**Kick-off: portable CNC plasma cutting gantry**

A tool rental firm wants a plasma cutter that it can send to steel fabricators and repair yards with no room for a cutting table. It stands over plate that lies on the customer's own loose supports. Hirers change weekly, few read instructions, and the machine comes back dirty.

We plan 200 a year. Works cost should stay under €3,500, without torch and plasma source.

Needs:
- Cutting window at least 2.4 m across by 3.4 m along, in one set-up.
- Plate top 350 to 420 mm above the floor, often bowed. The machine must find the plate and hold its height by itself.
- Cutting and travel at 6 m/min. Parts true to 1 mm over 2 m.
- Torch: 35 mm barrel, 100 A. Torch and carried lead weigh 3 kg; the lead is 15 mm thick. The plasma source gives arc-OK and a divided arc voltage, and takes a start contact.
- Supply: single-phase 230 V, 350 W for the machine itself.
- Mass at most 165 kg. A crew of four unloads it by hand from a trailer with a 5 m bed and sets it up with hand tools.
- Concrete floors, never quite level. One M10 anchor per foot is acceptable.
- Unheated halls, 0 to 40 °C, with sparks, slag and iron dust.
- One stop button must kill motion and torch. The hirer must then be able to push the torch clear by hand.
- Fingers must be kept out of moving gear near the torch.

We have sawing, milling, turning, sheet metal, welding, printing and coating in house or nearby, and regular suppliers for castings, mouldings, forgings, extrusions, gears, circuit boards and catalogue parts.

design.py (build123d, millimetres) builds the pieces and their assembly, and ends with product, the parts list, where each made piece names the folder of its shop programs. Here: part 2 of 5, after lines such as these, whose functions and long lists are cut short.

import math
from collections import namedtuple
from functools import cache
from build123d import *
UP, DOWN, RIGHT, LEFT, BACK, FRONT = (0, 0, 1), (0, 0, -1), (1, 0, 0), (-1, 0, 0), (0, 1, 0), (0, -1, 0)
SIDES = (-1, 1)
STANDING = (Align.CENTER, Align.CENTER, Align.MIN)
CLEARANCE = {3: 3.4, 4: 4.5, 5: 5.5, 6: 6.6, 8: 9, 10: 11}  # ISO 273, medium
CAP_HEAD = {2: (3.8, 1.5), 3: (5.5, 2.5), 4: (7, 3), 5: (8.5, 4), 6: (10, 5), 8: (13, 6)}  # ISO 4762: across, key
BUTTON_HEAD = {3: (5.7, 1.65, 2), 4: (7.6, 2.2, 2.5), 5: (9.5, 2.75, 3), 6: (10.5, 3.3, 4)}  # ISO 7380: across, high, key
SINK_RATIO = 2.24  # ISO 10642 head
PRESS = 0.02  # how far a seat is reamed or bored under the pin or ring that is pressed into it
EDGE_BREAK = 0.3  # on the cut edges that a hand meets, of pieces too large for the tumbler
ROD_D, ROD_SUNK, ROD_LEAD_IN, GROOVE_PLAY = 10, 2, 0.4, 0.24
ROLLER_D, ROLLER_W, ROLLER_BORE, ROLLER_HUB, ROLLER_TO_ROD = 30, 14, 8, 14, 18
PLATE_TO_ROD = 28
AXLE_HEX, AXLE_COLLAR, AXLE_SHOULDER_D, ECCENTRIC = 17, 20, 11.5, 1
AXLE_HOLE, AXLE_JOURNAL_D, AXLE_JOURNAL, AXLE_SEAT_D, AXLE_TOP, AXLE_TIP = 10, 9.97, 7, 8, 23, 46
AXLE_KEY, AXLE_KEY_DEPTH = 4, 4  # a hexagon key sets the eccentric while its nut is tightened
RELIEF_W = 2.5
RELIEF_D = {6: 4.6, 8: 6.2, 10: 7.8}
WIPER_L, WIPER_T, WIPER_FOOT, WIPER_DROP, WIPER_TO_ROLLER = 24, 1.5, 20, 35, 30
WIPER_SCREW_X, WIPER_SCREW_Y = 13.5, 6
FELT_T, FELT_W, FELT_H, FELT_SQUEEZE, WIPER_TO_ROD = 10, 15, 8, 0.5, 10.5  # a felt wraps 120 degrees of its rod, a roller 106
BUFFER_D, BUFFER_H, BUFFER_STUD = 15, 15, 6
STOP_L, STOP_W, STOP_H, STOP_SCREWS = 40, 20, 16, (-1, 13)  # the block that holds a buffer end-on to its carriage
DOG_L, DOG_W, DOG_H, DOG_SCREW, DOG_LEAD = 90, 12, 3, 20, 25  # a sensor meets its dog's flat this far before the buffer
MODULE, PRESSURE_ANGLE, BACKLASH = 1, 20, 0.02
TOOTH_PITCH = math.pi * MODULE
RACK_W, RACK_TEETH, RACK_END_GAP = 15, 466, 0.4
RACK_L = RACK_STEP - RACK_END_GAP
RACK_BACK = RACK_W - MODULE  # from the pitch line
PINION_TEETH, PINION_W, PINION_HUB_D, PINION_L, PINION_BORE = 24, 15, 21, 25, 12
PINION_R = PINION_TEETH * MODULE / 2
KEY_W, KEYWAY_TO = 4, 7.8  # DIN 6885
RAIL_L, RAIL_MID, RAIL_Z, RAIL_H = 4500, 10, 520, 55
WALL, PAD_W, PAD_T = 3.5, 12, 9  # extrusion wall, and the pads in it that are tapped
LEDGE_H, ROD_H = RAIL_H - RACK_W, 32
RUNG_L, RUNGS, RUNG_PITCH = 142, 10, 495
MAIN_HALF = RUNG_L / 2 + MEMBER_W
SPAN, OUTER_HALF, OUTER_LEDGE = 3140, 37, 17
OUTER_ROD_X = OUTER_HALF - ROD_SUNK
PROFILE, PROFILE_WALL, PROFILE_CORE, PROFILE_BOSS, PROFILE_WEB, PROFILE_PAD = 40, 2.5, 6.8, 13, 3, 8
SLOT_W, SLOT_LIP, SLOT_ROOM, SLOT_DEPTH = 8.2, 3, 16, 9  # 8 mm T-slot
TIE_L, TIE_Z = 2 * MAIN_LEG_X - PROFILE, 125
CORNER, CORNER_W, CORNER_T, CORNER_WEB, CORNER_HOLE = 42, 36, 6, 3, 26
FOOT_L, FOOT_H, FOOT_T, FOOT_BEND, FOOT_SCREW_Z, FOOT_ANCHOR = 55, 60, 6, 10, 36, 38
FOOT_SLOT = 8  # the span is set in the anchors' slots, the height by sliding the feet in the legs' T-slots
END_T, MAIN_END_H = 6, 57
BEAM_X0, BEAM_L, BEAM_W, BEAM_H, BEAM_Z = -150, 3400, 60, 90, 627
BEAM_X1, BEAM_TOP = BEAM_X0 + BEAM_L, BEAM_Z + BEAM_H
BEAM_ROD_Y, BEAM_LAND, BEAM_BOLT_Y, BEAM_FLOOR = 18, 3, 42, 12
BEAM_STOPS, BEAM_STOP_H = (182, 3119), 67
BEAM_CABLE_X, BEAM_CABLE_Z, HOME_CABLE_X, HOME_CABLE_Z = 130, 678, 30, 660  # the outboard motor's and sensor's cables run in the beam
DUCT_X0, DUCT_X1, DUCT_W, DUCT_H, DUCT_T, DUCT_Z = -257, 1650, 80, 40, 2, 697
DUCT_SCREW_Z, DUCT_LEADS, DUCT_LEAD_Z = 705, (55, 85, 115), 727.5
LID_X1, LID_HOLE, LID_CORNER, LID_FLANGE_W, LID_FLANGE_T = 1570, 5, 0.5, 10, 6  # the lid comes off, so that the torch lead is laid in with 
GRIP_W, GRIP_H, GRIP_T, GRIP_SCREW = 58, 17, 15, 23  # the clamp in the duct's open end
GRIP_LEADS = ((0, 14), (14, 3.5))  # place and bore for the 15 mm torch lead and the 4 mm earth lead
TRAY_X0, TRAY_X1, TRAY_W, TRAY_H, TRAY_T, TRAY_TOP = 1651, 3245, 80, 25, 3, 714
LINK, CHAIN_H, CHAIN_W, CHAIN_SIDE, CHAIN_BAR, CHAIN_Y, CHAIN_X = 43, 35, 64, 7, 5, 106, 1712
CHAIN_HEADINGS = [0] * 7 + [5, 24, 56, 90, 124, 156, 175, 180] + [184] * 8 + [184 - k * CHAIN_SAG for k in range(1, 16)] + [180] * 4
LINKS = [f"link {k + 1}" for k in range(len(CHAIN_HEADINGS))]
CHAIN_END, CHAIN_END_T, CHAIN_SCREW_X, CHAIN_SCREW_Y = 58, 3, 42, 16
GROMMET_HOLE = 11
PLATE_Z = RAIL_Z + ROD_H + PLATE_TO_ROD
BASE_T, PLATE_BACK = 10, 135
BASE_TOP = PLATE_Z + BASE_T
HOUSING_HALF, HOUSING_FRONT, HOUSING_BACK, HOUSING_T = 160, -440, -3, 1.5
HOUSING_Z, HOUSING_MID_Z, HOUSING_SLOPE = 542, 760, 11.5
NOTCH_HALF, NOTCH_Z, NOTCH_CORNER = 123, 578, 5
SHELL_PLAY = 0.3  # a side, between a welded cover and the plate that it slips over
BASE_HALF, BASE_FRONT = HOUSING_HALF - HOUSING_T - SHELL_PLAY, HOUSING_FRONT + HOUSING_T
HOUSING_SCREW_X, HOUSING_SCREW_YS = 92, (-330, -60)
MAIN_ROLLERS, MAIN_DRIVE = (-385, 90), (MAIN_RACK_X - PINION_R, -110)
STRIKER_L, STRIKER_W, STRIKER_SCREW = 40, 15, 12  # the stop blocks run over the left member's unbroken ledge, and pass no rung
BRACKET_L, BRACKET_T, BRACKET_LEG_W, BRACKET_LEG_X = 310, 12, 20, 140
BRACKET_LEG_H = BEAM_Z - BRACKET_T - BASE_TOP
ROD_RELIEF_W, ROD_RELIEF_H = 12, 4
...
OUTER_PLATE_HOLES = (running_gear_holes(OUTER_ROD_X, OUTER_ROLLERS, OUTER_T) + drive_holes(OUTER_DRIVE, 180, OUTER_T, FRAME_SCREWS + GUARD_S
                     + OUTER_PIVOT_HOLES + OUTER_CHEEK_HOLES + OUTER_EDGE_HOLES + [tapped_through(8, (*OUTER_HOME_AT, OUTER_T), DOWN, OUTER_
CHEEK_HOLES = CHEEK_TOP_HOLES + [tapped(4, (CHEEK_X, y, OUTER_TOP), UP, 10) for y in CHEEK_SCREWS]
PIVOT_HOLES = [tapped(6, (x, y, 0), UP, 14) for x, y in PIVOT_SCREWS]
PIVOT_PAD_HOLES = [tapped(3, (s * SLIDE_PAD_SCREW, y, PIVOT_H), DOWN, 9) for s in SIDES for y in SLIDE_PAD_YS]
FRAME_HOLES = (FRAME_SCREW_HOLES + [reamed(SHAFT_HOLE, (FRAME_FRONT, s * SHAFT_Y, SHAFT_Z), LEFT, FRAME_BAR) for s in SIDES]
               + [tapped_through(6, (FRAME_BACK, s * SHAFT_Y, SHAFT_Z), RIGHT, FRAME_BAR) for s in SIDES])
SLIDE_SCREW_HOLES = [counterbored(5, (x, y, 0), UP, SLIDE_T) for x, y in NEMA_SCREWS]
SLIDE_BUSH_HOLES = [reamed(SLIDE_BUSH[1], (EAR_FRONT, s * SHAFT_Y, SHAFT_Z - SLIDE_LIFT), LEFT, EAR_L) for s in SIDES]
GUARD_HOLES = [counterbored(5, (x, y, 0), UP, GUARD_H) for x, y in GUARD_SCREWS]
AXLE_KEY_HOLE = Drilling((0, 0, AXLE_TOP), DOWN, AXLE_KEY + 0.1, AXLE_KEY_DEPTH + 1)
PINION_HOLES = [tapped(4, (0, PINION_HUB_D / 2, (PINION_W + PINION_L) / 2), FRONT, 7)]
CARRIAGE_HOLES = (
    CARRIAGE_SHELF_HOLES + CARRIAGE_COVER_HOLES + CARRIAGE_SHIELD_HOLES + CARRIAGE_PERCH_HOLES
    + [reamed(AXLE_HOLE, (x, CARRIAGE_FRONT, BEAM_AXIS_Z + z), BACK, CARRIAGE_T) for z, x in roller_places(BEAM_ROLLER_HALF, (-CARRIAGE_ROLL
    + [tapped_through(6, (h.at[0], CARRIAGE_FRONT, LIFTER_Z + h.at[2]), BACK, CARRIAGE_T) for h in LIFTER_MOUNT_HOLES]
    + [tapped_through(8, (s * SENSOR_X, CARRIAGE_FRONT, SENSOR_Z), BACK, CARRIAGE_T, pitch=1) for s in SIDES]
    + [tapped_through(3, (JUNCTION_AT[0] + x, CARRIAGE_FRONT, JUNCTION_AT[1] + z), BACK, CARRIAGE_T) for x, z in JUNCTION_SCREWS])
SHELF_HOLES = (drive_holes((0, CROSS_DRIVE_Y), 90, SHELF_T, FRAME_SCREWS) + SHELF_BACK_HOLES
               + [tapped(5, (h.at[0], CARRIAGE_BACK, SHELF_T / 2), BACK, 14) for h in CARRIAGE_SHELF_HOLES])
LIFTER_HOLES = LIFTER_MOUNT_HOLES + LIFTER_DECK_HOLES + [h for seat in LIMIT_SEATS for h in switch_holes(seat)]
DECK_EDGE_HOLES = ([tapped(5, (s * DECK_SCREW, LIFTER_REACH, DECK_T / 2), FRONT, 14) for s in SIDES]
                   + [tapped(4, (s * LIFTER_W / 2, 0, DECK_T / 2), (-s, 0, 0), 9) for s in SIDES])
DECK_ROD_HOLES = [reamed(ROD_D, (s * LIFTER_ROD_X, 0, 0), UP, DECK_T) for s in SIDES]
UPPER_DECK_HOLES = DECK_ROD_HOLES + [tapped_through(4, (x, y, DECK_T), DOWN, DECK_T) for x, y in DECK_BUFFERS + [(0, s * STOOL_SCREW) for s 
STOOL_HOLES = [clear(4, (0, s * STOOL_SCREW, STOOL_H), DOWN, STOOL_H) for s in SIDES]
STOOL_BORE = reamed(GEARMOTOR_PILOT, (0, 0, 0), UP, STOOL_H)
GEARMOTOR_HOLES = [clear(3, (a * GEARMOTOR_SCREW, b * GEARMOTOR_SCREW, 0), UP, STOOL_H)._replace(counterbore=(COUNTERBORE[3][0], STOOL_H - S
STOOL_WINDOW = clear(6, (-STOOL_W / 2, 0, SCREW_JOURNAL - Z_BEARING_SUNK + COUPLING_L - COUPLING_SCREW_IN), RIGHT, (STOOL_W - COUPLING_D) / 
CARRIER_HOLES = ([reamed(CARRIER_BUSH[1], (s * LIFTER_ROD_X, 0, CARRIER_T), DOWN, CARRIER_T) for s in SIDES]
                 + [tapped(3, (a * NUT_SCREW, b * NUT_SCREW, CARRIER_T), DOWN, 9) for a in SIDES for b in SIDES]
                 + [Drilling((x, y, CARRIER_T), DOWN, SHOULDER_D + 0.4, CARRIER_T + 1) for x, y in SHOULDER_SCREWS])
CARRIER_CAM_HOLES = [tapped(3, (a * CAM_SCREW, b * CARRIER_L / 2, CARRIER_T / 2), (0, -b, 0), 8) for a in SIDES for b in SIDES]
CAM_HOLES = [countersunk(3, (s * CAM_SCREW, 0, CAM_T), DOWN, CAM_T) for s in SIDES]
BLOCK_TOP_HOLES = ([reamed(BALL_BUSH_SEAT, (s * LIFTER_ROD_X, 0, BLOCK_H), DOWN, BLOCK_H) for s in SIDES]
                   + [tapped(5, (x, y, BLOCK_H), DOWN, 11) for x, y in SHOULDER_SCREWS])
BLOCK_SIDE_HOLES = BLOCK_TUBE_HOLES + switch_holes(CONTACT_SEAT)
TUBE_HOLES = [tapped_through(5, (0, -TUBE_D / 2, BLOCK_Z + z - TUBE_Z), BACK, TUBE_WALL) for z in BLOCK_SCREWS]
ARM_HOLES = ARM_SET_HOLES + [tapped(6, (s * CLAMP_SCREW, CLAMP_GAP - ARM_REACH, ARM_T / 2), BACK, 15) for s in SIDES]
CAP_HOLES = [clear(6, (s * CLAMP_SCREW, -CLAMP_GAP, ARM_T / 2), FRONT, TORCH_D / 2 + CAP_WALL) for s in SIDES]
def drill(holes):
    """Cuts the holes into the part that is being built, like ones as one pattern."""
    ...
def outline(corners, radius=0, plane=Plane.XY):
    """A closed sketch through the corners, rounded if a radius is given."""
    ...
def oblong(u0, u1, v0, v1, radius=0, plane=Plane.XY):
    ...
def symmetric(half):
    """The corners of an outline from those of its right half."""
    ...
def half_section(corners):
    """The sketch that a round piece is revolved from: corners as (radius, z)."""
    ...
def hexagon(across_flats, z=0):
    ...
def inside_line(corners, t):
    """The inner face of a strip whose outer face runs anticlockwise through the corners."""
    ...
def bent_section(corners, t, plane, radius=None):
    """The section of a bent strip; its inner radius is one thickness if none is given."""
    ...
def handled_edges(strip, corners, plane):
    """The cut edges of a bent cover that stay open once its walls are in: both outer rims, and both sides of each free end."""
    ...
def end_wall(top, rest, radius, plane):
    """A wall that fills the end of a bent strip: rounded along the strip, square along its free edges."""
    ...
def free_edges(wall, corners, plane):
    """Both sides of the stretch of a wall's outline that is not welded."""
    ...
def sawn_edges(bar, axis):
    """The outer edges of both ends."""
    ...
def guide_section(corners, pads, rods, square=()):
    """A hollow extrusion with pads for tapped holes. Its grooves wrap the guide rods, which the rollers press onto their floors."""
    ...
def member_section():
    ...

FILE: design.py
def outboard_section():
    corners = [(-OUTER_HALF, 0), (OUTER_HALF, 0), (OUTER_HALF, LEDGE_H), (OUTER_LEDGE, LEDGE_H), (OUTER_LEDGE, RAIL_H), (-OUTER_HALF, RAIL_H)]
    pads = [(-PAD_T, PAD_T, 0, PAD_T), (-OUTER_HALF, PAD_W - OUTER_HALF, 0, PAD_W), (OUTER_HALF - PAD_W, OUTER_HALF, 0, PAD_W),
            (OUTER_LEDGE + 1, OUTER_HALF, LEDGE_H - PAD_W, LEDGE_H), (RAIL_STOP_X - PAD_W / 2, RAIL_STOP_X + PAD_W / 2, RAIL_H - PAD_T, RAIL_H)]
    return guide_section(corners, pads, [((s * OUTER_ROD_X, ROD_H), (s, 0)) for s in SIDES], square=[(OUTER_LEDGE, LEDGE_H)])


def beam_section():
    land = BEAM_W - RACK_W
    corners = [(0, 0), (BEAM_W, 0), (BEAM_W, BEAM_H + BEAM_LAND), (land, BEAM_H + BEAM_LAND), (land, BEAM_H), (0, BEAM_H)]
    pads = [(BEAM_BOLT_Y - 10, BEAM_BOLT_Y + 10, 0, BEAM_FLOOR), (BEAM_W - PAD_W, BEAM_W, DUCT_SCREW_Z - BEAM_Z - 5, BEAM_H + BEAM_LAND),
            (0, BEAM_ROD_Y, BEAM_H - 2 * WALL, BEAM_H), (0, 2 * WALL, BEAM_STOP_H - 5, BEAM_STOP_H + 5)]
    return guide_section(corners, pads, [((BEAM_ROD_Y, BEAM_H / 2 + s * BEAM_ROLLER_HALF), (0, s)) for s in SIDES])


@cache
def profile_section():
    """40 x 40 profile with two T-slots, two plain faces and a core for M8."""
    half, inner = PROFILE / 2, PROFILE - 2 * PROFILE_WALL
    with BuildSketch() as voids:
        Rectangle(inner, inner)
        Rectangle(PROFILE, PROFILE_WEB, mode=Mode.SUBTRACT)
        Circle(PROFILE_BOSS / 2, mode=Mode.SUBTRACT)
        with PolarLocations(half, 2):
            Rectangle(2 * (SLOT_DEPTH + 2), SLOT_ROOM + 4, mode=Mode.SUBTRACT)
        with PolarLocations(half, 2, start_angle=90):
            Rectangle(2 * PROFILE_PAD, PAD_W, mode=Mode.SUBTRACT)
        fillet(voids.vertices(), 0.8)
    with BuildSketch() as section:
        RectangleRounded(PROFILE, PROFILE, 2)
        add(voids.sketch, mode=Mode.SUBTRACT)
        Circle(PROFILE_CORE / 2, mode=Mode.SUBTRACT)
        with PolarLocations(half, 2):
            Rectangle(2 * SLOT_DEPTH, SLOT_W, mode=Mode.SUBTRACT)
        with PolarLocations(half - (SLOT_DEPTH + SLOT_LIP) / 2, 2):
            RectangleRounded(SLOT_DEPTH - SLOT_LIP, SLOT_ROOM, 0.5, mode=Mode.SUBTRACT)
    return section.sketch


def make_side_member():
    with BuildPart() as member:
        extrude(Plane.XZ * member_section(), RAIL_L / 2, both=True)
        chamfer(sawn_edges(member.part, Axis.Y), EDGE_BREAK)
        drill(MEMBER_HOLES)
    return member.part


def make_outboard_rail():
    with BuildPart() as rail:
        extrude(Plane.XZ * outboard_section(), RAIL_L / 2, both=True)
        chamfer(sawn_edges(rail.part, Axis.Y), EDGE_BREAK)
        drill(OUTER_RAIL_HOLES)
    return rail.part


def make_rung():
    with BuildPart() as rung:
        extrude(profile_section(), RUNG_L / 2, both=True)
        drill(RUNG_HOLES)
    return rung.part


def make_main_leg():
    with BuildPart() as leg:
        extrude(profile_section(), RAIL_Z)
        chamfer(sawn_edges(leg.part, Axis.Z), EDGE_BREAK)
        drill(MAIN_LEG_HOLES)
    return leg.part


def make_outboard_leg():
    with BuildPart() as leg:
        extrude(profile_section(), RAIL_Z)
        chamfer(sawn_edges(leg.part, Axis.Z), EDGE_BREAK)
        drill(OUTER_LEG_HOLES)
    return leg.part


def make_leg_tie():
    with BuildPart() as tie:
        extrude(profile_section(), TIE_L / 2, both=True)
        drill(TIE_HOLES)
    return tie.part


FOOT_LINE = [(0, FOOT_H), (0, 0), (FOOT_L, 0)]


def make_foot():
    with BuildPart() as foot:
        extrude(bent_section(FOOT_LINE, FOOT_T, Plane.XZ, FOOT_BEND), PROFILE / 2, both=True)
        drill([FOOT_HOLE])
        with BuildSketch():
            with Locations((FOOT_ANCHOR, 0)):
                SlotCenterToCenter(FOOT_SLOT, CLEARANCE[10])
        extrude(amount=FOOT_T, mode=Mode.SUBTRACT)
    return foot.part


def guide_rod(length):
    with BuildPart() as rod:
        with BuildSketch():
            Circle(ROD_D / 2)
        extrude(amount=length / 2, both=True)
        chamfer(rod.edges().filter_by(GeomType.CIRCLE), ROD_LEAD_IN)
    return rod.part


def make_rail_rod():
    return guide_rod(RAIL_L)


def make_beam_rod():
    return guide_rod(BEAM_L)


def make_rack():
    """Along X, the pitch line on the axis and the teeth toward +Y; it ends in half gaps, so that lengths butt."""
    slope, half = math.tan(math.radians(PRESSURE_ANGLE)), TOOTH_PITCH / 4 + BACKLASH / 2
    gap = outline(symmetric([(half - 1.25 * MODULE * slope, -1.25 * MODULE), (half + 1.25 * MODULE * slope, 1.25 * MODULE)]))
    with BuildPart() as rack:
        with BuildSketch():
            add(oblong(-RACK_L / 2, RACK_L / 2, -RACK_BACK, MODULE))
            with GridLocations(TOOTH_PITCH, 0, RACK_TEETH + 1, 1):
                add(gap, mode=Mode.SUBTRACT)
        extrude(amount=RACK_W)
        drill(RACK_HOLES)
    return rack.part


def main_end_outline():
    return oblong(-MAIN_HALF - 3, MAIN_HALF + 3, -4, MAIN_END_H, 3)


def make_main_end_plate():
    with BuildPart() as plate:
        extrude(main_end_outline(), END_T)
        drill([*MAIN_END_HOLES, *MAIN_END_BUFFERS.values()])
    return plate.part


def outboard_end_outline():
    return oblong(-OUTER_HALF - 3, OUTER_HALF + 3, 0, RAIL_H, 3)


def make_outboard_end_plate():
    with BuildPart() as plate:
        extrude(outboard_end_outline(), END_T)
        drill(OUTER_END_HOLES)
    return plate.part


def make_rail_stop():
    with BuildPart() as stop:
        Box(STOP_L, STOP_W, STOP_H, align=STANDING)
        drill(RAIL_STOP_HOLES + [RAIL_STOP_BUFFER])
    return stop.part


def make_limit_dog():
    with BuildPart() as dog:
        Box(DOG_L, DOG_W, DOG_H, align=STANDING)
        drill(DOG_HOLES)
    return dog.part


# ======== Beam
def make_beam():
    with BuildPart() as beam:
        extrude(Plane.YZ.offset(BEAM_X0) * beam_section(), BEAM_L, dir=RIGHT)
        chamfer(sawn_edges(beam.part, Axis.X), EDGE_BREAK)
        drill(BEAM_HOLES)
    return beam.part


def beam_end_outline():
    return oblong(0, BEAM_W - 0.5, 0.5, BEAM_H + BEAM_LAND, 3)


def make_beam_end_plate():
    with BuildPart() as plate:
        extrude(beam_end_outline(), END_T)
        drill(BEAM_END_HOLES)
    return plate.part


def duct_section():
    top, back = DUCT_H - DUCT_T, DUCT_W - DUCT_T
    flange = [(back - LID_FLANGE_W, top), (back - LID_FLANGE_W, top - LID_FLANGE_T), (back, top - LID_FLANGE_T)]
    return outline([(0, top), (0, 0), (DUCT_W, 0), (DUCT_W, top), *flange, (back, DUCT_T), (DUCT_T, DUCT_T), (DUCT_T, top)], 0.5)


def make_cable_duct():
    with BuildPart() as duct:
        extrude(Plane.YZ.offset(DUCT_X0) * duct_section(), DUCT_X1 - DUCT_X0, dir=RIGHT)
        chamfer(sawn_edges(duct.part, Axis.X), EDGE_BREAK)
        drill(DUCT_HOLES)
    return duct.part


def lid_section():
    return oblong(0, DUCT_W, 0, DUCT_T, LID_CORNER)


def make_duct_lid():
    with BuildPart() as lid:
        extrude(Plane.YZ.offset(DUCT_X0) * lid_section(), LID_X1 - DUCT_X0, dir=RIGHT)
        chamfer(sawn_edges(lid.part, Axis.X), EDGE_BREAK)
        drill(LID_HOLES)
    return lid.part


def grip_outline():
    with BuildSketch() as sketch:
        add(oblong(-GRIP_W / 2, GRIP_W / 2, 0, GRIP_H, 1))
        for x, bore in GRIP_LEADS:
            with Locations((x, 0)):
                Circle(bore / 2, mode=Mode.SUBTRACT)
    return sketch.sketch


def lead_clamp_half(holes):
    with BuildPart() as half:
        extrude(grip_outline(), GRIP_T)
        drill(holes)
    return half.part


def make_lead_clamp_top():
    return lead_clamp_half(GRIP_TOP_HOLES)


def make_lead_clamp_bottom():
    return lead_clamp_half(GRIP_BOTTOM_HOLES)


def tray_section():
    return outline([(0, 0), (0, -TRAY_H), (TRAY_T, -TRAY_H), (TRAY_T, -TRAY_T), (TRAY_W, -TRAY_T), (TRAY_W, 0)], 0.5)


def make_chain_tray():
    with BuildPart() as tray:
        extrude(Plane.YZ.offset(TRAY_X0) * tray_section(), TRAY_X1 - TRAY_X0, dir=RIGHT)
        chamfer(sawn_edges(tray.part, Axis.X), EDGE_BREAK)
        drill(TRAY_HOLES)
    return tray.part


def bracket_outline():
    return oblong(-BRACKET_L / 2, BRACKET_L / 2, 0, BEAM_W)


def make_bracket_top():
    with BuildPart() as top:
        extrude(bracket_outline(), BRACKET_T)
        chamfer(top.edges().filter_by(Plane.XY), EDGE_BREAK)
        with Locations((0, BEAM_ROD_Y, BRACKET_T)):  # clears the beam's lower rod
            Box(BRACKET_L, ROD_RELIEF_W, 2 * ROD_RELIEF_H, mode=Mode.SUBTRACT)
        drill(BRACKET_TOP_HOLES + BRACKET_DOWEL_HOLES)
    return top.part


def make_bracket_leg():
    with BuildPart() as leg:
        Box(BRACKET_LEG_W, BEAM_W, BRACKET_LEG_H, align=STANDING)
        drill(BRACKET_LEG_HOLES)
    return leg.part


def pivot_outline():
    return oblong(-PIVOT_W / 2, PIVOT_W / 2, 0, PIVOT_L, 2)


def make_pivot_block():
    """The bearing on the beam's pin rolls in its slot, which holds the beam along the rail only."""
    with BuildPart() as block:
        extrude(pivot_outline(), PIVOT_H)
        for width, depth in ((PIVOT_SLOT, PIVOT_SLOT_H), (CLEARANCE[10], PIVOT_H)):
            with BuildSketch(Plane.XY.offset(PIVOT_H)):
                with Locations((0, BEAM_BOLT_Y)):
                    SlotCenterToCenter(2 * PIVOT_FLOAT, width)
            extrude(amount=-depth, mode=Mode.SUBTRACT)
        with Locations((0, BEAM_BOLT_Y, 0)):
            Hole(PIVOT_ROOM_D / 2, PIVOT_H - PIVOT_SLOT_H - PIVOT_WEB)
        drill(PIVOT_HOLES + PIVOT_PAD_HOLES)
    return block.part


def pad_outline():
    """Notched to clear the bearing's slot."""
    end, side, notch = PIVOT_W / 2, SLIDE_PAD_W / 2, PIVOT_SLOT / 2 + PIVOT_FLOAT
    return outline(symmetric([(notch, -1), (notch, -side), (end, -side), (end, side)]), 1)


def make_slide_pad():
    with BuildPart() as pad:
        extrude(pad_outline(), SLIDE_PAD_T)
        drill(SLIDE_PAD_HOLES)
    return pad.part


def threaded_end(m, root, tip):
    """Half section of a threaded end from its shoulder to its tip: relief, thread and chamfer."""
    way = math.copysign(1, tip - root)
    return [(RELIEF_D[m] / 2, root), (RELIEF_D[m] / 2, root + way * RELIEF_W), (m / 2, root + way * RELIEF_W),
            (m / 2, tip - way * 0.8), (m / 2 - 0.8, tip), (0, tip)]


def journal(d, root, end):
    """Half section of a seat from its shoulder to its lead-in."""
    return [(d / 2, root), (d / 2, end - math.copysign(0.4, end - root)), (d / 2 - 0.4, end)]


def make_pivot_pin():
    with BuildPart() as pin:
        extrude(hexagon(PIN_HEX), -PIN_COLLAR)
        revolve(half_section([(0, 0), *threaded_end(10, 0, PIN_STUD)]), Axis.Z)
        revolve(half_section([(0, -PIN_COLLAR), *journal(PIN_D, -PIN_COLLAR, -PIN_SEAT), *threaded_end(8, -PIN_SEAT, -PIN_L)]), Axis.Z)
    return pin.part


# ======== Running gear
ROLLER_TOP = PLATE_TO_ROD - ROLLER_W / 2
AXLE_SEAT_END = ROLLER_TOP + ROLLER_W - RELIEF_W - 0.5


def axle(throw):
    """A hexagon stud: the journal goes up through the plate, the roller's seat hangs below, off centre by the throw."""
    seat = half_section([(0, -AXLE_COLLAR), (AXLE_SHOULDER_D / 2, -AXLE_COLLAR), (AXLE_SHOULDER_D / 2, -ROLLER_TOP),
                         *journal(AXLE_SEAT_D, -ROLLER_TOP, -AXLE_SEAT_END), *threaded_end(8, -AXLE_SEAT_END, -AXLE_TIP)])
    with BuildPart() as stud:
        extrude(hexagon(AXLE_HEX), -AXLE_COLLAR)
        revolve(half_section([(0, 0), *journal(AXLE_JOURNAL_D, 0, AXLE_JOURNAL), *threaded_end(8, AXLE_JOURNAL, AXLE_TOP)]), Axis.Z)
        revolve(Pos(throw, 0) * seat, Axis((throw, 0, 0), UP))
        if throw:
            drill([AXLE_KEY_HOLE])
            extrude(hexagon(AXLE_KEY, AXLE_TOP), -AXLE_KEY_DEPTH, mode=Mode.SUBTRACT)
    return stud.part


def make_fixed_axle():
    return axle(0)


def make_eccentric_axle():
    return axle(ECCENTRIC)


WIPER_LINE = [(WIPER_FOOT, 0), (0, 0), (0, -WIPER_DROP)]
WIPER_HOLES = [clear(4, (WIPER_SCREW_X, s * WIPER_SCREW_Y, -WIPER_T), UP, WIPER_T) for s in SIDES]


def make_wiper_holder():
    with BuildPart() as holder:
        extrude(bent_section(WIPER_LINE, WIPER_T, Plane.XZ), WIPER_L / 2, both=True)
        drill(WIPER_HOLES)
    return holder.part


def make_wiper_felt():
    """About its rod."""
    with BuildPart() as felt:
        with BuildSketch():
            add(oblong(WIPER_TO_ROD - FELT_H, WIPER_TO_ROD, -FELT_W / 2, FELT_W / 2, 1))
            Circle(ROD_D / 2 - FELT_SQUEEZE, mode=Mode.SUBTRACT)
        extrude(amount=FELT_T)
    return felt.part


# ======== Drive
def frame_outline():
    inner = FRAME_HALF - FRAME_BAR
    with BuildSketch() as sketch:
        add(oblong(FRAME_BACK, FRAME_FRONT, -FRAME_HALF, FRAME_HALF))
        add(oblong(FRAME_BACK + FRAME_BAR, FRAME_FRONT - FRAME_BAR, -inner, inner), mode=Mode.SUBTRACT)
        add(oblong(0, FRAME_FRONT, -FRAME_MOUTH, FRAME_MOUTH), mode=Mode.SUBTRACT)
        fillet(sketch.vertices(), 2)
    return sketch.sketch


def make_drive_frame():
    with BuildPart() as frame:
        extrude(frame_outline(), FRAME_T)
        drill(FRAME_HOLES)
    return frame.part


def slide_outline():
    with BuildSketch() as sketch:
        RectangleRounded(SLIDE_W, SLIDE_W, 2)
        add(oblong(EAR_FRONT - EAR_L, EAR_FRONT, -SLIDE_HALF, SLIDE_HALF, 2))
        fillet([v for v in sketch.vertices() if abs(abs(v.Y) - SLIDE_W / 2) < 0.01 and abs(v.X) < EAR_FRONT + 1], 3.5)
    return sketch.sketch


def make_motor_slide():
    with BuildPart() as slide:
        extrude(slide_outline(), SLIDE_T)
        Hole(NEMA_PILOT / 2)
        drill(SLIDE_SCREW_HOLES + SLIDE_BUSH_HOLES)
    return slide.part


def make_guide_shaft():
    with BuildPart() as shaft:
        extrude(hexagon(SHAFT_HEX), SHAFT_HEAD)
        revolve(half_section([(0, 0), *journal(SHAFT_D, 0, -SHAFT_PLAIN), *threaded_end(6, -SHAFT_PLAIN, -SHAFT_L)]), Axis.Z)
    return shaft.part


def sleeve(bore, d, length):
    with BuildPart() as ring:
        with BuildSketch():
            Circle(d / 2)
            Circle(bore / 2, mode=Mode.SUBTRACT)
        extrude(amount=length)
    return ring.part


def make_mesh_spring():
    # 74 N as fitted; drawn as the room that its coils take
    return sleeve(SPRING_D - 2 * SPRING_WIRE, SPRING_D, SPRING_L)


def pinion_gap():
    """The involute gap between two teeth, about +X."""
    pressure = math.radians(PRESSURE_ANGLE)
    base, root, past_tip = PINION_R * math.cos(pressure), PINION_R - 1.25 * MODULE, PINION_R + 1.2 * MODULE

    def flank(r, side):
        roll = math.acos(min(base / r, 1))
        angle = (TOOTH_PITCH / 4 + BACKLASH / 2) / PINION_R + math.tan(roll) - roll - math.tan(pressure) + pressure
        return r * math.cos(angle), side * r * math.sin(angle)

    with BuildSketch() as gap:
        with BuildLine():
            for side in SIDES:
                Line(flank(root, side), flank(base, side))
                Spline(*[flank(base + (past_tip - base) * k / 5, side) for k in range(6)])
            Line(flank(root, -1), flank(root, 1))
            Line(flank(past_tip, -1), flank(past_tip, 1))
        make_face()
    return gap.sketch


def make_pinion():
    bore, tip, hub = PINION_BORE / 2, PINION_R + MODULE, PINION_HUB_D / 2
    with BuildPart() as pinion:
        revolve(half_section([(bore, 0), (tip - 0.5, 0), (tip, 0.5), (tip, PINION_W), (hub, PINION_W), (hub, PINION_L - 0.5),
                              (hub - 0.5, PINION_L), (bore + 0.5, PINION_L), (bore, PINION_L - 0.5)]), Axis.Z)
        gap = pinion_gap()
        with BuildSketch():
            with PolarLocations(0, PINION_TEETH, start_angle=180 / PINION_TEETH):
                add(gap)
        extrude(amount=PINION_W, dir=UP, mode=Mode.SUBTRACT)
        extrude(oblong(0, KEYWAY_TO, -KEY_W / 2, KEY_W / 2), PINION_L, mode=Mode.SUBTRACT)
        drill(PINION_HOLES)
    return pinion.part


def guard_outline():
    return oblong(GUARD_BACK, GUARD_FRONT, -GUARD_HALF, GUARD_HALF, 2)


def make_pinion_guard():
    """A cup round a rail's pinion, open only toward the rack."""
    with BuildPart() as guard:
        extrude(guard_outline(), GUARD_H)
        with Locations((0, 0, GUARD_H)):
            Hole(PINION_WINDOW / 2, GUARD_H - GUARD_FLOOR)
        drill(GUARD_HOLES)
    return guard.part


# ======== Main carriage
def base_outline():
    with BuildSketch() as sketch:
        add(oblong(-BASE_HALF, BASE_HALF, BASE_FRONT, PLATE_BACK, 5))
        with Locations(MAIN_DRIVE):
            Circle(PINION_WINDOW / 2, mode=Mode.SUBTRACT)
    return sketch.sketch


def make_base_plate():
    with BuildPart() as plate:
        extrude(base_outline(), BASE_T)
        chamfer(plate.edges().filter_by(Plane.XY), EDGE_BREAK)
        drill(BASE_HOLES)
    return plate.part


def cradle_outline():
    return oblong(*CRADLE_X, -CRADLE_L / 2, CRADLE_L / 2, 4)


def make_supply_plate():
    with BuildPart() as plate:
        extrude(cradle_outline(), CRADLE_T)
        drill(CRADLE_HOLES)
    return plate.part


def make_stop_block():
    with BuildPart() as block:
        Box(STRIKER_W, STRIKER_L, STRIKER_W, align=STANDING)
        drill(STRIKER_HOLES)
    return block.part


HOUSING_RISE = HOUSING_HALF * math.tan(math.radians(HOUSING_SLOPE))
HOUSING_LINE = [(HOUSING_HALF, HOUSING_Z), (HOUSING_HALF, HOUSING_MID_Z + HOUSING_RISE), (-HOUSING_HALF, HOUSING_MID_Z - HOUSING_RISE), (-HOUSING_HALF, HOUSING_Z)]
HOUSING_ROOF = Plane(Pos(0, 0, HOUSING_MID_Z) * Rot(0, -HOUSING_SLOPE, 0))
CLINCH_HOLE = 5.4

def make_housing():
    with BuildPart() as housing:
        extrude(bent_section(HOUSING_LINE, HOUSING_T, Plane.XZ.offset(-HOUSING_BACK)), HOUSING_BACK - HOUSING_FRONT, dir=FRONT)
        chamfer(handled_edges(housing.part, HOUSING_LINE, Plane.XZ), EDGE_BREAK)
        with BuildSketch(HOUSING_ROOF):
            with Locations((0, PANEL_Y)):
                RectangleRounded(*PANEL_OPENING, 6)
            with Locations(*PANEL_SCREWS):
                Circle(CLINCH_HOLE / 2)
        extrude(amount=HOUSING_T, both=True, mode=Mode.SUBTRACT)
        with BuildSketch(Plane.YZ.offset(-HOUSING_HALF)):
            for spot, d in ((MAINS_GLAND, 16.4), (PLASMA_GLAND, 12.4), (HOUSING_EARTH, 4)):
                with Locations(spot):
                    Circle(d / 2)
            with Locations(*VENTS):
                RectangleRounded(VENT_HOLE, VENT_HOLE, 1)
        extrude(amount=HOUSING_T, mode=Mode.SUBTRACT)
        drill([clear(4, (s * HOUSING_HALF, y, PLATE_Z + BASE_T / 2), (-s, 0, 0), HOUSING_T) for s in SIDES for y in HOUSING_SCREW_YS])
    return housing.part


HOUSING_FRONT_EDGE = symmetric([(HOUSING_HALF - HOUSING_T, HOUSING_Z), (NOTCH_HALF, HOUSING_Z), (NOTCH_HALF, NOTCH_Z - NOTCH_CORNER), (NOTCH_HALF - NOTCH_CORNER, NOTCH_Z)])[::-1]


def make_housing_front():
    with BuildPart() as wall:
        extrude(end_wall(inside_line(HOUSING_LINE, HOUSING_T), HOUSING_FRONT_EDGE[1:-1], HOUSING_T, Plane.XZ), HOUSING_T, dir=BACK)
        chamfer(free_edges(wall.part, HOUSING_FRONT_EDGE, Plane.XZ), EDGE_BREAK)
        drill([clear(4, (s * HOUSING_SCREW_X, 0, PLATE_Z + BASE_T / 2), BACK, HOUSING_T) for s in SIDES])
    return wall.part


HOUSING_LEADS = [(x, DUCT_LEAD_Z) for x in DUCT_LEADS] + [(BEAM_CABLE_X, BEAM_CABLE_Z), (HOME_CABLE_X, HOME_CABLE_Z)]


def make_housing_back():
    top = [(x, max(z, BASE_TOP)) for x, z in inside_line(HOUSING_LINE, HOUSING_T)]
    with BuildPart() as wall:
        extrude(end_wall(top, [], HOUSING_T, Plane.XZ), HOUSING_T, dir=FRONT)
        with BuildSketch(Plane.XZ):
            with Locations(*HOUSING_LEADS):
                Circle(GROMMET_HOLE / 2)
        extrude(amount=HOUSING_T, mode=Mode.SUBTRACT)
    return wall.part


PANEL_UNIT_SCREWS = [(at[0] + x, at[1] + y) for at, spots in ((CNC_AT, CNC_SCREWS), (THC_AT, THC_SCREWS)) for x, y in spots]


def panel_outline():
    return oblong(-PANEL_W / 2, PANEL_W / 2, PANEL_Y - PANEL_L / 2, PANEL_Y + PANEL_L / 2, 4)


def make_panel():
    with BuildPart() as panel:
        with BuildSketch():
            add(panel_outline())
            for at, size in ((CNC_AT, CNC_BODY), (THC_AT, THC_BODY)):
                with Locations(at):
                    RectangleRounded(size[0] + 1, size[1] + 1, 1, mode=Mode.SUBTRACT)
            with Locations(*[(DEVICE_X, y) for y in (STOP_BUTTON_Y, START_Y, RELEASE_Y, SWITCH_Y)]):
                Circle(DEVICE_HOLE / 2, mode=Mode.SUBTRACT)
            with Locations(*PANEL_SCREWS, *PANEL_UNIT_SCREWS):
                Circle(CLEARANCE[4] / 2, mode=Mode.SUBTRACT)
            with Locations(PANEL_EARTH):
                Circle(2, mode=Mode.SUBTRACT)
        extrude(amount=PANEL_T)
        chamfer(panel.faces().sort_by(Axis.Z)[-1].outer_wire().edges(), EDGE_BREAK)
    return panel.part


def bare_board(size, screws):
    with BuildPart() as board:
        with BuildSketch():
            Rectangle(*size)
            with Locations(*screws):
                Circle(BOARD_HOLE / 2, mode=Mode.SUBTRACT)
        extrude(amount=BOARD_T)
    return board.part


def make_interface_board():
    return bare_board(INTERFACE, INTERFACE_SCREWS)


def make_lifter_board():
    return bare_board(JUNCTION, JUNCTION_SCREWS)


# ======== Outboard carriage
HOOD_LINE = [(HOOD_BACK, OUTER_TOP + 0.5), (HOOD_BACK, HOOD_TOP), (HOOD_BROW, HOOD_TOP), (HOOD_FRONT, HOOD_KNEE), (HOOD_FRONT, HOOD_Z)]


def outboard_outline():
    front, right = HOOD_FRONT + COVER_T, HOOD_X1 - COVER_T
    notch = [(RAIL_STOP_X + x, y) for x, y in symmetric([(RAIL_STOP_NOTCH / 2, PLATE_BACK), (RAIL_STOP_NOTCH / 2, PLATE_BACK - STOP_L)])]
    with BuildSketch() as sketch:
        add(outline([(OUTER_IN, front), (right, front), (right, 0), (OUTER_TAIL, BEAM_W), (OUTER_TAIL, PLATE_BACK), *notch, (OUTER_IN, PLATE_BACK)], 5))
        with Locations(OUTER_DRIVE):
            Circle(PINION_WINDOW / 2, mode=Mode.SUBTRACT)
    return sketch.sketch


def make_outboard_plate():
    with BuildPart() as plate:
        extrude(outboard_outline(), OUTER_T)
        chamfer(plate.edges().filter_by(Plane.XY), EDGE_BREAK)
        drill(OUTER_PLATE_HOLES)
    return plate.part


def cheek_outline():
    return end_wall([(y, OUTER_TOP if z < HOOD_KNEE - 5 else z) for y, z in inside_line(HOOD_LINE, COVER_T)], [], 4, Plane.XY)


def make_outboard_cheek():
    with BuildPart() as cheek:
        extrude(Plane.YZ.offset(HOOD_X0) * cheek_outline(), CHEEK_T, dir=RIGHT)
        drill(CHEEK_HOLES)
    return cheek.part


def make_outboard_cover():
    with BuildPart() as cover:
        extrude(bent_section(HOOD_LINE, COVER_T, Plane.YZ.offset(HOOD_X0)), HOOD_X1 - HOOD_X0, dir=RIGHT)
        chamfer(handled_edges(cover.part, HOOD_LINE, Plane.YZ), EDGE_BREAK)
        drill([clear(4, (x, HOOD_FRONT, PLATE_Z + OUTER_T / 2), BACK, COVER_T) for x in HOOD_SCREW_XS]
              + [clear(4, (CHEEK_X, y, HOOD_TOP), DOWN, COVER_T) for y in HOOD_TOP_SCREWS])
        with BuildSketch(Plane.XZ.offset(-HOOD_BACK)):  # the cover lifts off over the motor's lead
            with Locations((OUTER_DRIVE[0], OUTER_TOP)):
                SlotCenterToCenter(2 * (BEAM_CABLE_Z - OUTER_TOP), HOOD_SLOT, rotation=90)
        extrude(amount=COVER_T, mode=Mode.SUBTRACT)
    return cover.part


HOOD_END_EDGE = [(HOOD_FRONT + COVER_T, HOOD_Z), (HOOD_BACK - COVER_T, HOOD_Z)]


def make_outboard_cover_end():
    top = [(y, HOOD_Z if z < HOOD_KNEE - 5 else z) for y, z in inside_line(HOOD_LINE, COVER_T)]
    with BuildPart() as wall:
        extrude(end_wall(top, [], COVER_T, Plane.YZ), COVER_T, dir=RIGHT)
        chamfer(free_edges(wall.part, HOOD_END_EDGE, Plane.YZ), EDGE_BREAK)
        drill([clear(4, (0, y, PLATE_Z + OUTER_T / 2), RIGHT, COVER_T) for y in HOOD_SCREW_YS])
    return wall.part


# ======== Torch carriage
def chain_pins():
    """The chain's pins (x, z), from the anchor on the beam round the bend to the carriage."""
    pins = [(CHAIN_X, TRAY_TOP + CHAIN_H / 2)]
    for heading in map(math.radians, CHAIN_HEADINGS):
        pins.append((pins[-1][0] + LINK * math.cos(heading), pins[-1][1] + LINK * math.sin(heading)))
    return pins


def chain_bends(rolled=0):
    """The angle at each pin when so many links have rolled from the upper run down onto the tray."""
    headings = [0, *[CHAIN_HEADINGS[min(max(k - rolled, 0), len(LINKS) - 1)] for k in range(len(LINKS))]]
    return [b - a for a, b in zip(headings, headings[1:])]


HANGER_SCREW_X = round(chain_pins()[-1][0] - CHAIN_SCREW_X - TORCH_X, 1)
HANGER_LINE = [(HANGER_BACK, HANGER_TOP), (SHELF_BACK, HANGER_TOP), (SHELF_BACK, SHELF_Z - 1)]
HANGER_EARTH = (-66, CHAIN_Y + 20)
COVER_LINE = [(COVER_BACK, HANGER_TOP + 1), (COVER_BACK, COVER_TOP), (COVER_FRONT, COVER_TOP), (COVER_FRONT, COVER_Z)]
PERCH_LINE = [(CARRIAGE_BACK + PERCH_T, PERCH_Z), (CARRIAGE_BACK + PERCH_T, PERCH_TOP), (PERCH_FRONT, PERCH_TOP)]


def carriage_outline():
    return oblong(-CARRIAGE_HALF, CARRIAGE_HALF, COVER_Z, CARRIAGE_TOP, 4)


def make_carriage_plate():
    with BuildPart() as plate:
        extrude(Plane.XZ.offset(-CARRIAGE_BACK) * carriage_outline(), CARRIAGE_T, dir=FRONT)
        drill(CARRIAGE_HOLES)
    return plate.part


def make_end_shield():
    """Follows beam, rack and duct at a gap that no finger enters, carries the wipers and meets the buffer."""
    under, over, rack = BEAM_Z - SHIELD_GAP, BEAM_TOP + SHIELD_GAP, BEAM_W - RACK_W - SHIELD_GAP
    lip, top = over + BEAM_LAND + RACK_W, COVER_STEP - SHELL_PLAY
    corners = [(CARRIAGE_FRONT, COVER_Z), (SHIELD_TOE, COVER_Z), (SHIELD_TOE, under), (-SHIELD_GAP, under), (-SHIELD_GAP, over), (rack, over),
               (rack, lip), (COVER_BACK, lip), (COVER_BACK, top), (CARRIAGE_FRONT, top)]
    with BuildPart() as shield:
        extrude(outline(corners, 1.5, Plane.YZ), SHIELD_T, dir=RIGHT)
        drill([clear(4, (0, CARRIAGE_BACK - CARRIAGE_T / 2, z), RIGHT, SHIELD_T) for z in SHIELD_SCREW_ZS]
              + [clear(4, (0, y, FLOOR_SCREW_Z), RIGHT, SHIELD_T) for y in FLOOR_SCREW_YS])
    return shield.part


FLOOR_HALF = CARRIAGE_HALF - SHELL_PLAY
FLOOR_LINE = [(FLOOR_FRONT, FLOOR_Z + FLOOR_LIP), (FLOOR_FRONT, FLOOR_Z), (SHIELD_TOE, FLOOR_Z), (SHIELD_TOE, BEAM_Z - SHIELD_GAP)]
FLOOR_EARS = [(-FLOOR_HALF, FLOOR_Z + FLOOR_EAR_H), (-FLOOR_HALF, FLOOR_Z), (FLOOR_HALF, FLOOR_Z), (FLOOR_HALF, FLOOR_Z + FLOOR_EAR_H)]


def make_carriage_floor():
    """Keeps fingers from the lower rollers and the lifter; its ears are screwed to the end shields."""
    with BuildPart() as floor:
        extrude(bent_section(FLOOR_LINE, COVER_T, Plane.YZ), FLOOR_HALF - 2 * COVER_T, both=True)
        extrude(bent_section(FLOOR_EARS, COVER_T, Plane.XZ.offset(-FLOOR_EAR_BACK)), FLOOR_EAR_W, dir=FRONT)
        drill([Drilling((0, LIFTER_Y, FLOOR_Z), UP, TUBE_D + 4, COVER_T + 1)]
              + [Drilling((s * FLOOR_HALF, y, FLOOR_SCREW_Z), (-s, 0, 0), CLINCH_HOLE, COVER_T + 1) for s in SIDES for y in FLOOR_SCREW_YS])
    return floor.part


HOLDER_LINE = [(HOLDER_TIP, HOLDER_TOP), (COVER_HALF, HOLDER_TOP), (COVER_HALF, HOLDER_Z), (HOLDER_TIP, HOLDER_Z)]


def make_torch_holder():
    """The torch's shoulder rests in the lower hole, and its barrel leans into the fork above, where its lead pulls it."""
    with BuildPart() as holder:
        extrude(bent_section(HOLDER_LINE, HOLDER_T, Plane.XZ.offset(-HOLDER_BACK)), HOLDER_W, dir=FRONT)
        with BuildSketch(Plane.XY.offset(HOLDER_TOP)):
            with Locations((HOLDER_AT[0] + 25, HOLDER_AT[1])):
                SlotCenterToCenter(50, HOLDER_FORK)
        extrude(amount=-HOLDER_T, mode=Mode.SUBTRACT)
        drill([Drilling((*HOLDER_AT, HOLDER_Z), UP, HOLDER_SEAT, HOLDER_T + 1)]
              + [clear(4, (COVER_HALF + HOLDER_T, CARRIAGE_BACK - CARRIAGE_T / 2, z), LEFT, HOLDER_T) for z in COVER_SCREW_ZS])
    return holder.part


def shelf_outline():
    with BuildSketch() as sketch:
        add(outline(symmetric([(SHELF_NECK, CARRIAGE_BACK), (SHELF_NECK, SHELF_WING), (SHELF_HALF, SHELF_WING), (SHELF_HALF, SHELF_BACK)]), 2))
        with Locations((0, CROSS_DRIVE_Y - SLIDE_TRAVEL / 2)):
            Circle(PINION_WINDOW / 2, mode=Mode.SUBTRACT)
    return sketch.sketch


def make_motor_shelf():
    with BuildPart() as shelf:
        extrude(shelf_outline(), SHELF_T)
        drill(SHELF_HOLES)
    return shelf.part


def make_chain_bracket():
    with BuildPart() as bracket:
        extrude(bent_section(HANGER_LINE, HANGER_T, Plane.YZ), HANGER_HALF, both=True)
        drill([clear(5, (x, SHELF_BACK, SHELF_Z + SHELF_T / 2), BACK, HANGER_T) for x in HANGER_SCREWS]
              + [clear(5, (HANGER_SCREW_X, CHAIN_Y + s * CHAIN_SCREW_Y, HANGER_TOP), DOWN, HANGER_T) for s in SIDES]
              + [Drilling((*HANGER_EARTH, HANGER_TOP), DOWN, 4, 2 * HANGER_T)])
    return bracket.part


def cut_roof(top, t, socket_hole):
    """The openings for the gearmotor and the three sockets."""
    with BuildSketch(Plane.XY.offset(top)) as openings:
        with Locations((0, LIFTER_Y)):
            Circle(MOTOR_WINDOW / 2)
        with Locations(*SOCKETS.values()):
            Circle(socket_hole / 2)
    extrude(openings.sketch, -t, mode=Mode.SUBTRACT)


def make_socket_bracket():
    back = CARRIAGE_BACK + PERCH_T
    with BuildPart() as bracket:
        extrude(bent_section(PERCH_LINE, PERCH_T, Plane.YZ), PERCH_HALF, both=True)
        cut_roof(PERCH_TOP, PERCH_T, SOCKET_HOLE)
        extrude(oblong(-PERCH_NOTCH[0], PERCH_NOTCH[0], SHELF_Z, PERCH_NOTCH[1], 4, Plane.XZ.offset(-back)), PERCH_T, dir=FRONT, mode=Mode.SUBTRACT)
        drill([clear(4, (s * PERCH_SCREW[0], back, PERCH_SCREW[1]), FRONT, PERCH_T) for s in SIDES]
              + [Drilling((SOCKETS["X motor"][0], back, PERCH_LEAD_Z), FRONT, GROMMET_HOLE, 2 * PERCH_T)])
    return bracket.part


def make_torch_cover():
    with BuildPart() as cover:
        extrude(bent_section(COVER_LINE, COVER_T, Plane.YZ), COVER_HALF, both=True)
        chamfer(handled_edges(cover.part, COVER_LINE, Plane.YZ), EDGE_BREAK)
        cut_roof(COVER_TOP, COVER_T, SOCKET_WINDOW)
    return cover.part


def cover_side_edge():
    """From the front corner round the notch for the beam."""
    top = inside_line(COVER_LINE, COVER_T)
    edge = CARRIAGE_FRONT - SHELL_PLAY  # meets the end shield
    return [top[-1], (edge, COVER_Z), (edge, COVER_STEP), (top[0][0], COVER_STEP), top[0]]


def make_torch_cover_side():
    with BuildPart() as wall:
        extrude(end_wall(inside_line(COVER_LINE, COVER_T), cover_side_edge()[1:-1], COVER_T, Plane.YZ), COVER_T, dir=RIGHT)
        chamfer(free_edges(wall.part, cover_side_edge(), Plane.YZ), EDGE_BREAK)
        drill([clear(4, (0, CARRIAGE_BACK - CARRIAGE_T / 2, z), RIGHT, COVER_T) for z in COVER_SCREW_ZS])
    return wall.part


# ======== Lifter
def lifter_outline():
    return oblong(-LIFTER_W / 2, LIFTER_W / 2, 0, LIFTER_L, 3)


def make_lifter_base():
    with BuildPart() as base:
        extrude(Plane.XZ * lifter_outline(), LIFTER_T, dir=BACK)
        drill(LIFTER_HOLES)
    return base.part


def deck_outline():
    return oblong(-LIFTER_W / 2, LIFTER_W / 2, LIFTER_REACH - DECK_L, LIFTER_REACH, 2)


def make_lifter_top_plate():
    with BuildPart() as plate:
        extrude(deck_outline(), DECK_T)
        with Locations((0, 0, DECK_T)):
            CounterBoreHole(Z_BEARING_RELIEF / 2, (Z_BEARING_D - PRESS) / 2, Z_BEARING_SUNK)
        drill(UPPER_DECK_HOLES + DECK_EDGE_HOLES)
    return plate.part


def make_motor_stool():
    with BuildPart() as stool:
        Box(STOOL_W, STOOL_L, STOOL_H, align=STANDING)
        Hole(Z_BEARING_RELIEF / 2, STOOL_ROOM)
        Hole(STOOL_PILOT / 2, Z_BEARING_W - Z_BEARING_SUNK)
        drill(STOOL_HOLES + GEARMOTOR_HOLES + [STOOL_BORE, STOOL_WINDOW])
    return stool.part


def make_lifter_bottom_plate():
    with BuildPart() as plate:
        extrude(deck_outline(), DECK_T)
        Hole(TUBE_BUSH_SEAT / 2)
        drill(DECK_ROD_HOLES + DECK_EDGE_HOLES)
    return plate.part


def make_lifter_rod():
    with BuildPart() as rod:
        Cylinder(ROD_D / 2, LIFTER_ROD_L, align=STANDING)
        chamfer(rod.edges().filter_by(GeomType.CIRCLE), 0.8)
    return rod.part


def block_outline():
    return oblong(-LIFTER_W / 2, LIFTER_W / 2, -BLOCK_L / 2, BLOCK_L / 2, 2)


def make_torch_block():
    with BuildPart() as block:
        extrude(block_outline(), BLOCK_H)
        Hole(NUT_D / 2)
        Hole(TUBE_SEAT / 2, BLOCK_BORE_H)
        drill(BLOCK_TOP_HOLES + BLOCK_SIDE_HOLES)
    return block.part


def carrier_outline():
    return oblong(-LIFTER_W / 2, LIFTER_W / 2, -CARRIER_L / 2, CARRIER_L / 2, 2)


def make_nut_block():
    with BuildPart() as block:
        extrude(carrier_outline(), CARRIER_T)
        Hole(NUT_D / 2)
        drill(CARRIER_HOLES + CARRIER_CAM_HOLES)
    return block.part


def cam_outline():
    half = [(CAM_FLAT / 2, CAM_W / 2), (CAM_FLAT / 2 + CAM_RAMP, CAM_W / 2 - CAM_RISE), (CAM_FLAT / 2 + CAM_RAMP, -CAM_W / 2)]
    return outline([(x, y) for y, x in symmetric(half)], 1)


def make_limit_cam():
    with BuildPart() as cam:
        extrude(cam_outline(), CAM_T)
        drill(CAM_HOLES)
    return cam.part


def make_lifter_tube():
    with BuildPart() as tube:
        with BuildSketch():
            Circle(TUBE_D / 2)
            Circle(TUBE_D / 2 - TUBE_WALL, mode=Mode.SUBTRACT)
        extrude(amount=TUBE_L)
        drill(TUBE_HOLES)
    return tube.part


def make_tube_bush():
    bore, seat, rim, nose, barb = (d / 2 for d in (TUBE_BUSH_BORE, TUBE_BUSH_D, TUBE_BUSH_RIM, TUBE_BUSH_NOSE, TUBE_BUSH_BARB))
    with BuildPart() as bush:
        revolve(half_section([(bore, TUBE_BUSH_RIM_T), (rim, TUBE_BUSH_RIM_T), (rim, 0), (seat, 0), (seat, -TUBE_BUSH_NECK), (barb, -TUBE_BUSH_NECK), (barb, -TUBE_BUSH_NECK - 1),
                              *journal(2 * nose, -TUBE_BUSH_NECK - TUBE_BUSH_RAMP, -TUBE_BUSH_L), (bore, -TUBE_BUSH_L)]), Axis.Z)
    return bush.part


def arm_outline():
    face, shoulder = CLAMP_GAP - ARM_REACH, CLAMP_BACK - ARM_REACH
    with BuildSketch() as sketch:
        add(outline(symmetric([(CLAMP_W / 2, face), (CLAMP_W / 2, shoulder), (ARM_W / 2, shoulder + (CLAMP_W - ARM_W) / 2), (ARM_W / 2, ARM_W / 2)])))
        fillet(sketch.vertices().filter_by_position(Axis.Y, shoulder - 1, ARM_W), 8)
        with Locations((0, -ARM_REACH)):
            Circle(TORCH_D / 2, mode=Mode.SUBTRACT)
    return sketch.sketch


def make_clamp_arm():
    with BuildPart() as arm:
        extrude(arm_outline(), ARM_T)
        Hole(TUBE_SEAT / 2)
        drill(ARM_HOLES)
    return arm.part


def cap_outline():
    crown = TORCH_D / 2 + CAP_WALL
    with BuildSketch() as sketch:
        add(outline(symmetric([(CLAMP_W / 2, -CLAMP_GAP), (CLAMP_W / 2, -crown)])))
        chamfer(sketch.vertices().group_by(Axis.Y)[0], 0.5)
        Circle(TORCH_D / 2, mode=Mode.SUBTRACT)
    return sketch.sketch


def make_clamp_cap():
    with BuildPart() as cap:
        extrude(cap_outline(), ARM_T)
        drill(CAP_HOLES)
    return cap.part


# ======== Standard parts
def screw_shank(m, length):
    tip = min(0.12 * m, 0.6)
    return [(0, -length), (m / 2 - tip, -length), (m / 2, tip - length)]


def make_cap_screw(m, length):
    head, key = CAP_HEAD[m]
    with BuildPart() as screw:
        revolve(half_section([*screw_shank(m, length), (m / 2, 0), (head / 2, 0), (head / 2, 0.9 * m), (head / 2 - 0.08 * m, m), (0, m)]), Axis.Z)
        extrude(hexagon(key, m), -0.55 * m, mode=Mode.SUBTRACT)
    return screw.part


def make_button_screw(m, length):
    head, high, key = BUTTON_HEAD[m]
    with BuildPart() as screw:
        with BuildSketch(Plane.XZ):
            with BuildLine():
                Polyline((0.62 * key, high), (0, high), *screw_shank(m, length), (m / 2, 0), (head / 2, 0), (head / 2, 0.15 * high))
                RadiusArc((head / 2, 0.15 * high), (0.62 * key, high), -0.5 * head)
            make_face()
        revolve(axis=Axis.Z)
        extrude(hexagon(key, high), -0.6 * high, mode=Mode.SUBTRACT)
    return screw.part


def make_countersunk_screw(m, length):
    head = SINK_RATIO * m
    with BuildPart() as screw:
        revolve(half_section([*screw_shank(m, length), (m / 2, (m - head) / 2), (head / 2, 0), (0, 0)]), Axis.Z)
        extrude(hexagon(BUTTON_HEAD[m][2]), -0.44 * m, mode=Mode.SUBTRACT)
    return screw.part


def make_shoulder_screw():
    head = SHOULDER_HEAD_D / 2
    with BuildPart() as screw:
        revolve(half_section([*screw_shank(5, SHOULDER_L + SHOULDER_THREAD), (2.5, -SHOULDER_L), (SHOULDER_D / 2, -SHOULDER_L), (SHOULDER_D / 2, 0), (head, 0),
                              (head, SHOULDER_HEAD_H), (0, SHOULDER_HEAD_H)]), Axis.Z)
        extrude(hexagon(3, SHOULDER_HEAD_H), -2.5, mode=Mode.SUBTRACT)
    return screw.part


def make_clamp_lever():
    with BuildPart() as lever:
        revolve(half_section([*screw_shank(6, CLAMP_STUD), (3, 0), (CLAMP_HUB_D / 2, 0), (CLAMP_HUB_D / 2, CLAMP_HUB_H), (0, CLAMP_HUB_H)]), Axis.Z)
        extrude(oblong(0, CLAMP_HANDLE, -4, 4, 3, Plane.XY.offset(CLAMP_HUB_H - 9)), 8)
    return lever.part


def make_set_screw(m, length):
    with BuildPart() as screw:
        revolve(half_section([*screw_shank(m, length), (m / 2, 0), (0, 0)]), Axis.Z)
        extrude(hexagon(m / 2), -0.4 * length, mode=Mode.SUBTRACT)
    return screw.part


def make_nut(m, across_flats, high, collar=0):
    flat, corner = across_flats / 2, across_flats / math.sqrt(3) + 0.01
    bevel = 0.06 * across_flats
    with BuildPart() as nut:
        extrude(hexagon(across_flats), high)
        revolve(half_section([(0, 0), (flat - 0.01, 0), (corner, bevel), (corner, high - bevel), (flat - 0.01, high), (0, high)]), Axis.Z, mode=Mode.INTERSECT)
        if collar:
            with Locations((0, 0, high)):
                Cone(0.94 * flat, 0.8 * flat, collar, align=STANDING)
        Hole(m / 2)
    return nut.part


def make_dowel(d, length):
    with BuildPart() as dowel:
        Cylinder(d / 2, length, align=STANDING)
        chamfer(dowel.edges().filter_by(GeomType.CIRCLE), d / 10)
    return dowel.part


def round_part(corners):
    with BuildPart() as part:
        revolve(half_section(corners), Axis.Z)
    return part.part


def make_clinch_nut():
    return round_part([(2, -0.9), (CLINCH_HOLE / 2, -0.9), (CLINCH_HOLE / 2, 0), (3.95, 0), (3.95, 2), (2, 2)])


def make_earth_stud():
    return round_part([(0, 0), (2, 0), (2, 11.5), (1.55, 12), (0, 12)])


LUG_T, LUG_L, TOOTHED_T = 0.8, 16, 0.5


def make_ring_lug():
    with BuildPart() as lug:
        with BuildSketch():
            Circle(4)
            add(oblong(0, LUG_L, -2, 2))
            Circle(2.15, mode=Mode.SUBTRACT)
        extrude(amount=LUG_T)
        extrude(oblong(-2.5, 2.5, 0, 5, 1.5, Plane.YZ.offset(LUG_L / 2)), LUG_L / 2)
    return lug.part


def make_gland(m, across_flats, high, bore):
    cap = 0.56 * across_flats
    with BuildPart() as gland:
        revolve(half_section([(0, -8), (m / 2, -8), (m / 2, 0), (0.4 * across_flats, 3.5), (0.4 * across_flats, 5.5), (cap, 5.5), (cap, high - 6), (0.4 * across_flats, high), (0, high)]), Axis.Z)
        extrude(hexagon(across_flats), 3.5)
        Hole(bore / 2)
    return gland.part


def make_grommet(hole, wall):
    bore, rim, lip = hole / 2 - 1.5, hole / 2 + 1.5, 1.5
    return round_part([(bore, -lip), (rim, -lip), (rim, 0), (hole / 2, 0), (hole / 2, wall), (rim, wall), (rim, wall + lip), (bore, wall + lip)])


def make_standoff(m, across_flats, high):
    with BuildPart() as standoff:
        extrude(hexagon(across_flats), high)
        revolve(half_section([*screw_shank(m, STANDOFF_STUD), (m / 2, 0), (0, 0)]), Axis.Z)
        with Locations((0, 0, high)):
            Hole(m / 2, 2 * m)
    return standoff.part


def make_corner_bracket():
    with BuildPart() as bracket:
        extrude(outline([(0, 0), (CORNER, 0), (CORNER, CORNER_T), (CORNER_T, CORNER), (0, CORNER)], plane=Plane.XZ), CORNER_W / 2, both=True)
        extrude(oblong(CORNER_T, 2 * CORNER, CORNER_T, 2 * CORNER, 2, Plane.XZ), CORNER_W / 2 - CORNER_WEB, both=True, mode=Mode.SUBTRACT)
        drill(CORNER_HOLES)
    return bracket.part


def make_slot_nut(m):
    with BuildPart() as nut:
        extrude(outline(symmetric([(7.25, -5), (7.25, 0), (3.9, 0), (3.9, 2.5)]), plane=Plane.YZ), 10, both=True)
        Hole(m / 2)
    return nut.part


def make_tube_cap():
    bore = TUBE_D / 2 - TUBE_WALL + 0.2  # squeezed into the tube
    return round_part([(0, -2), (TUBE_D / 2 - 1, -2), (TUBE_D / 2 - 0.5, 0), *journal(2 * bore, 0, 10), (bore - 2, 10), (bore - 2, 0), (0, 0)])


def make_buffer():
    with BuildPart() as buffer:
        Cylinder(BUFFER_D / 2, BUFFER_H, align=STANDING)
        fillet(buffer.edges().sort_by(Axis.Z)[-1], 1)
        revolve(half_section([*screw_shank(4, BUFFER_STUD), (2, 0), (0, 0)]), Axis.Z)
    return buffer.part


VENT_NECK = VENT_HOLE - 2 * VENT_PLAY
VENT_MAT = VENT_NECK - 2 * VENT_WALL


def make_filter_grille():
    """A louvred frame whose neck snaps into the wall with two barbed sides."""
    barb = outline(symmetric([(VENT_HOLE / 2 + VENT_BARB, -HOUSING_T), (VENT_HOLE / 2 + VENT_BARB, -HOUSING_T - 0.5), (VENT_NECK / 2, -HOUSING_T - 4)]), plane=Plane.XZ)
    with BuildPart() as grille:
        with BuildSketch():
            RectangleRounded(VENT_NECK, VENT_NECK, 2)
        extrude(amount=-VENT_DEPTH)
        extrude(barb, 10, both=True)
        with BuildSketch():
            Rectangle(VENT_MAT, VENT_MAT)
        extrude(amount=-VENT_DEPTH, mode=Mode.SUBTRACT)
        with BuildSketch():
            RectangleRounded(VENT_FRAME, VENT_FRAME, 4)
            with GridLocations(VENT_PITCH, 0, VENT_SLOTS, 1):
                Rectangle(VENT_SLOT, VENT_MAT - VENT_SLOT, mode=Mode.SUBTRACT)
        extrude(amount=VENT_FRAME_T)
    return grille.part


def make_filter_mat():
    with BuildPart() as mat:
        with BuildSketch():
            Rectangle(VENT_MAT, VENT_MAT)
        extrude(amount=-VENT_MAT_T)
    return mat.part


def make_roller_hub():
    return sleeve(ROLLER_BORE, ROLLER_HUB, ROLLER_W)
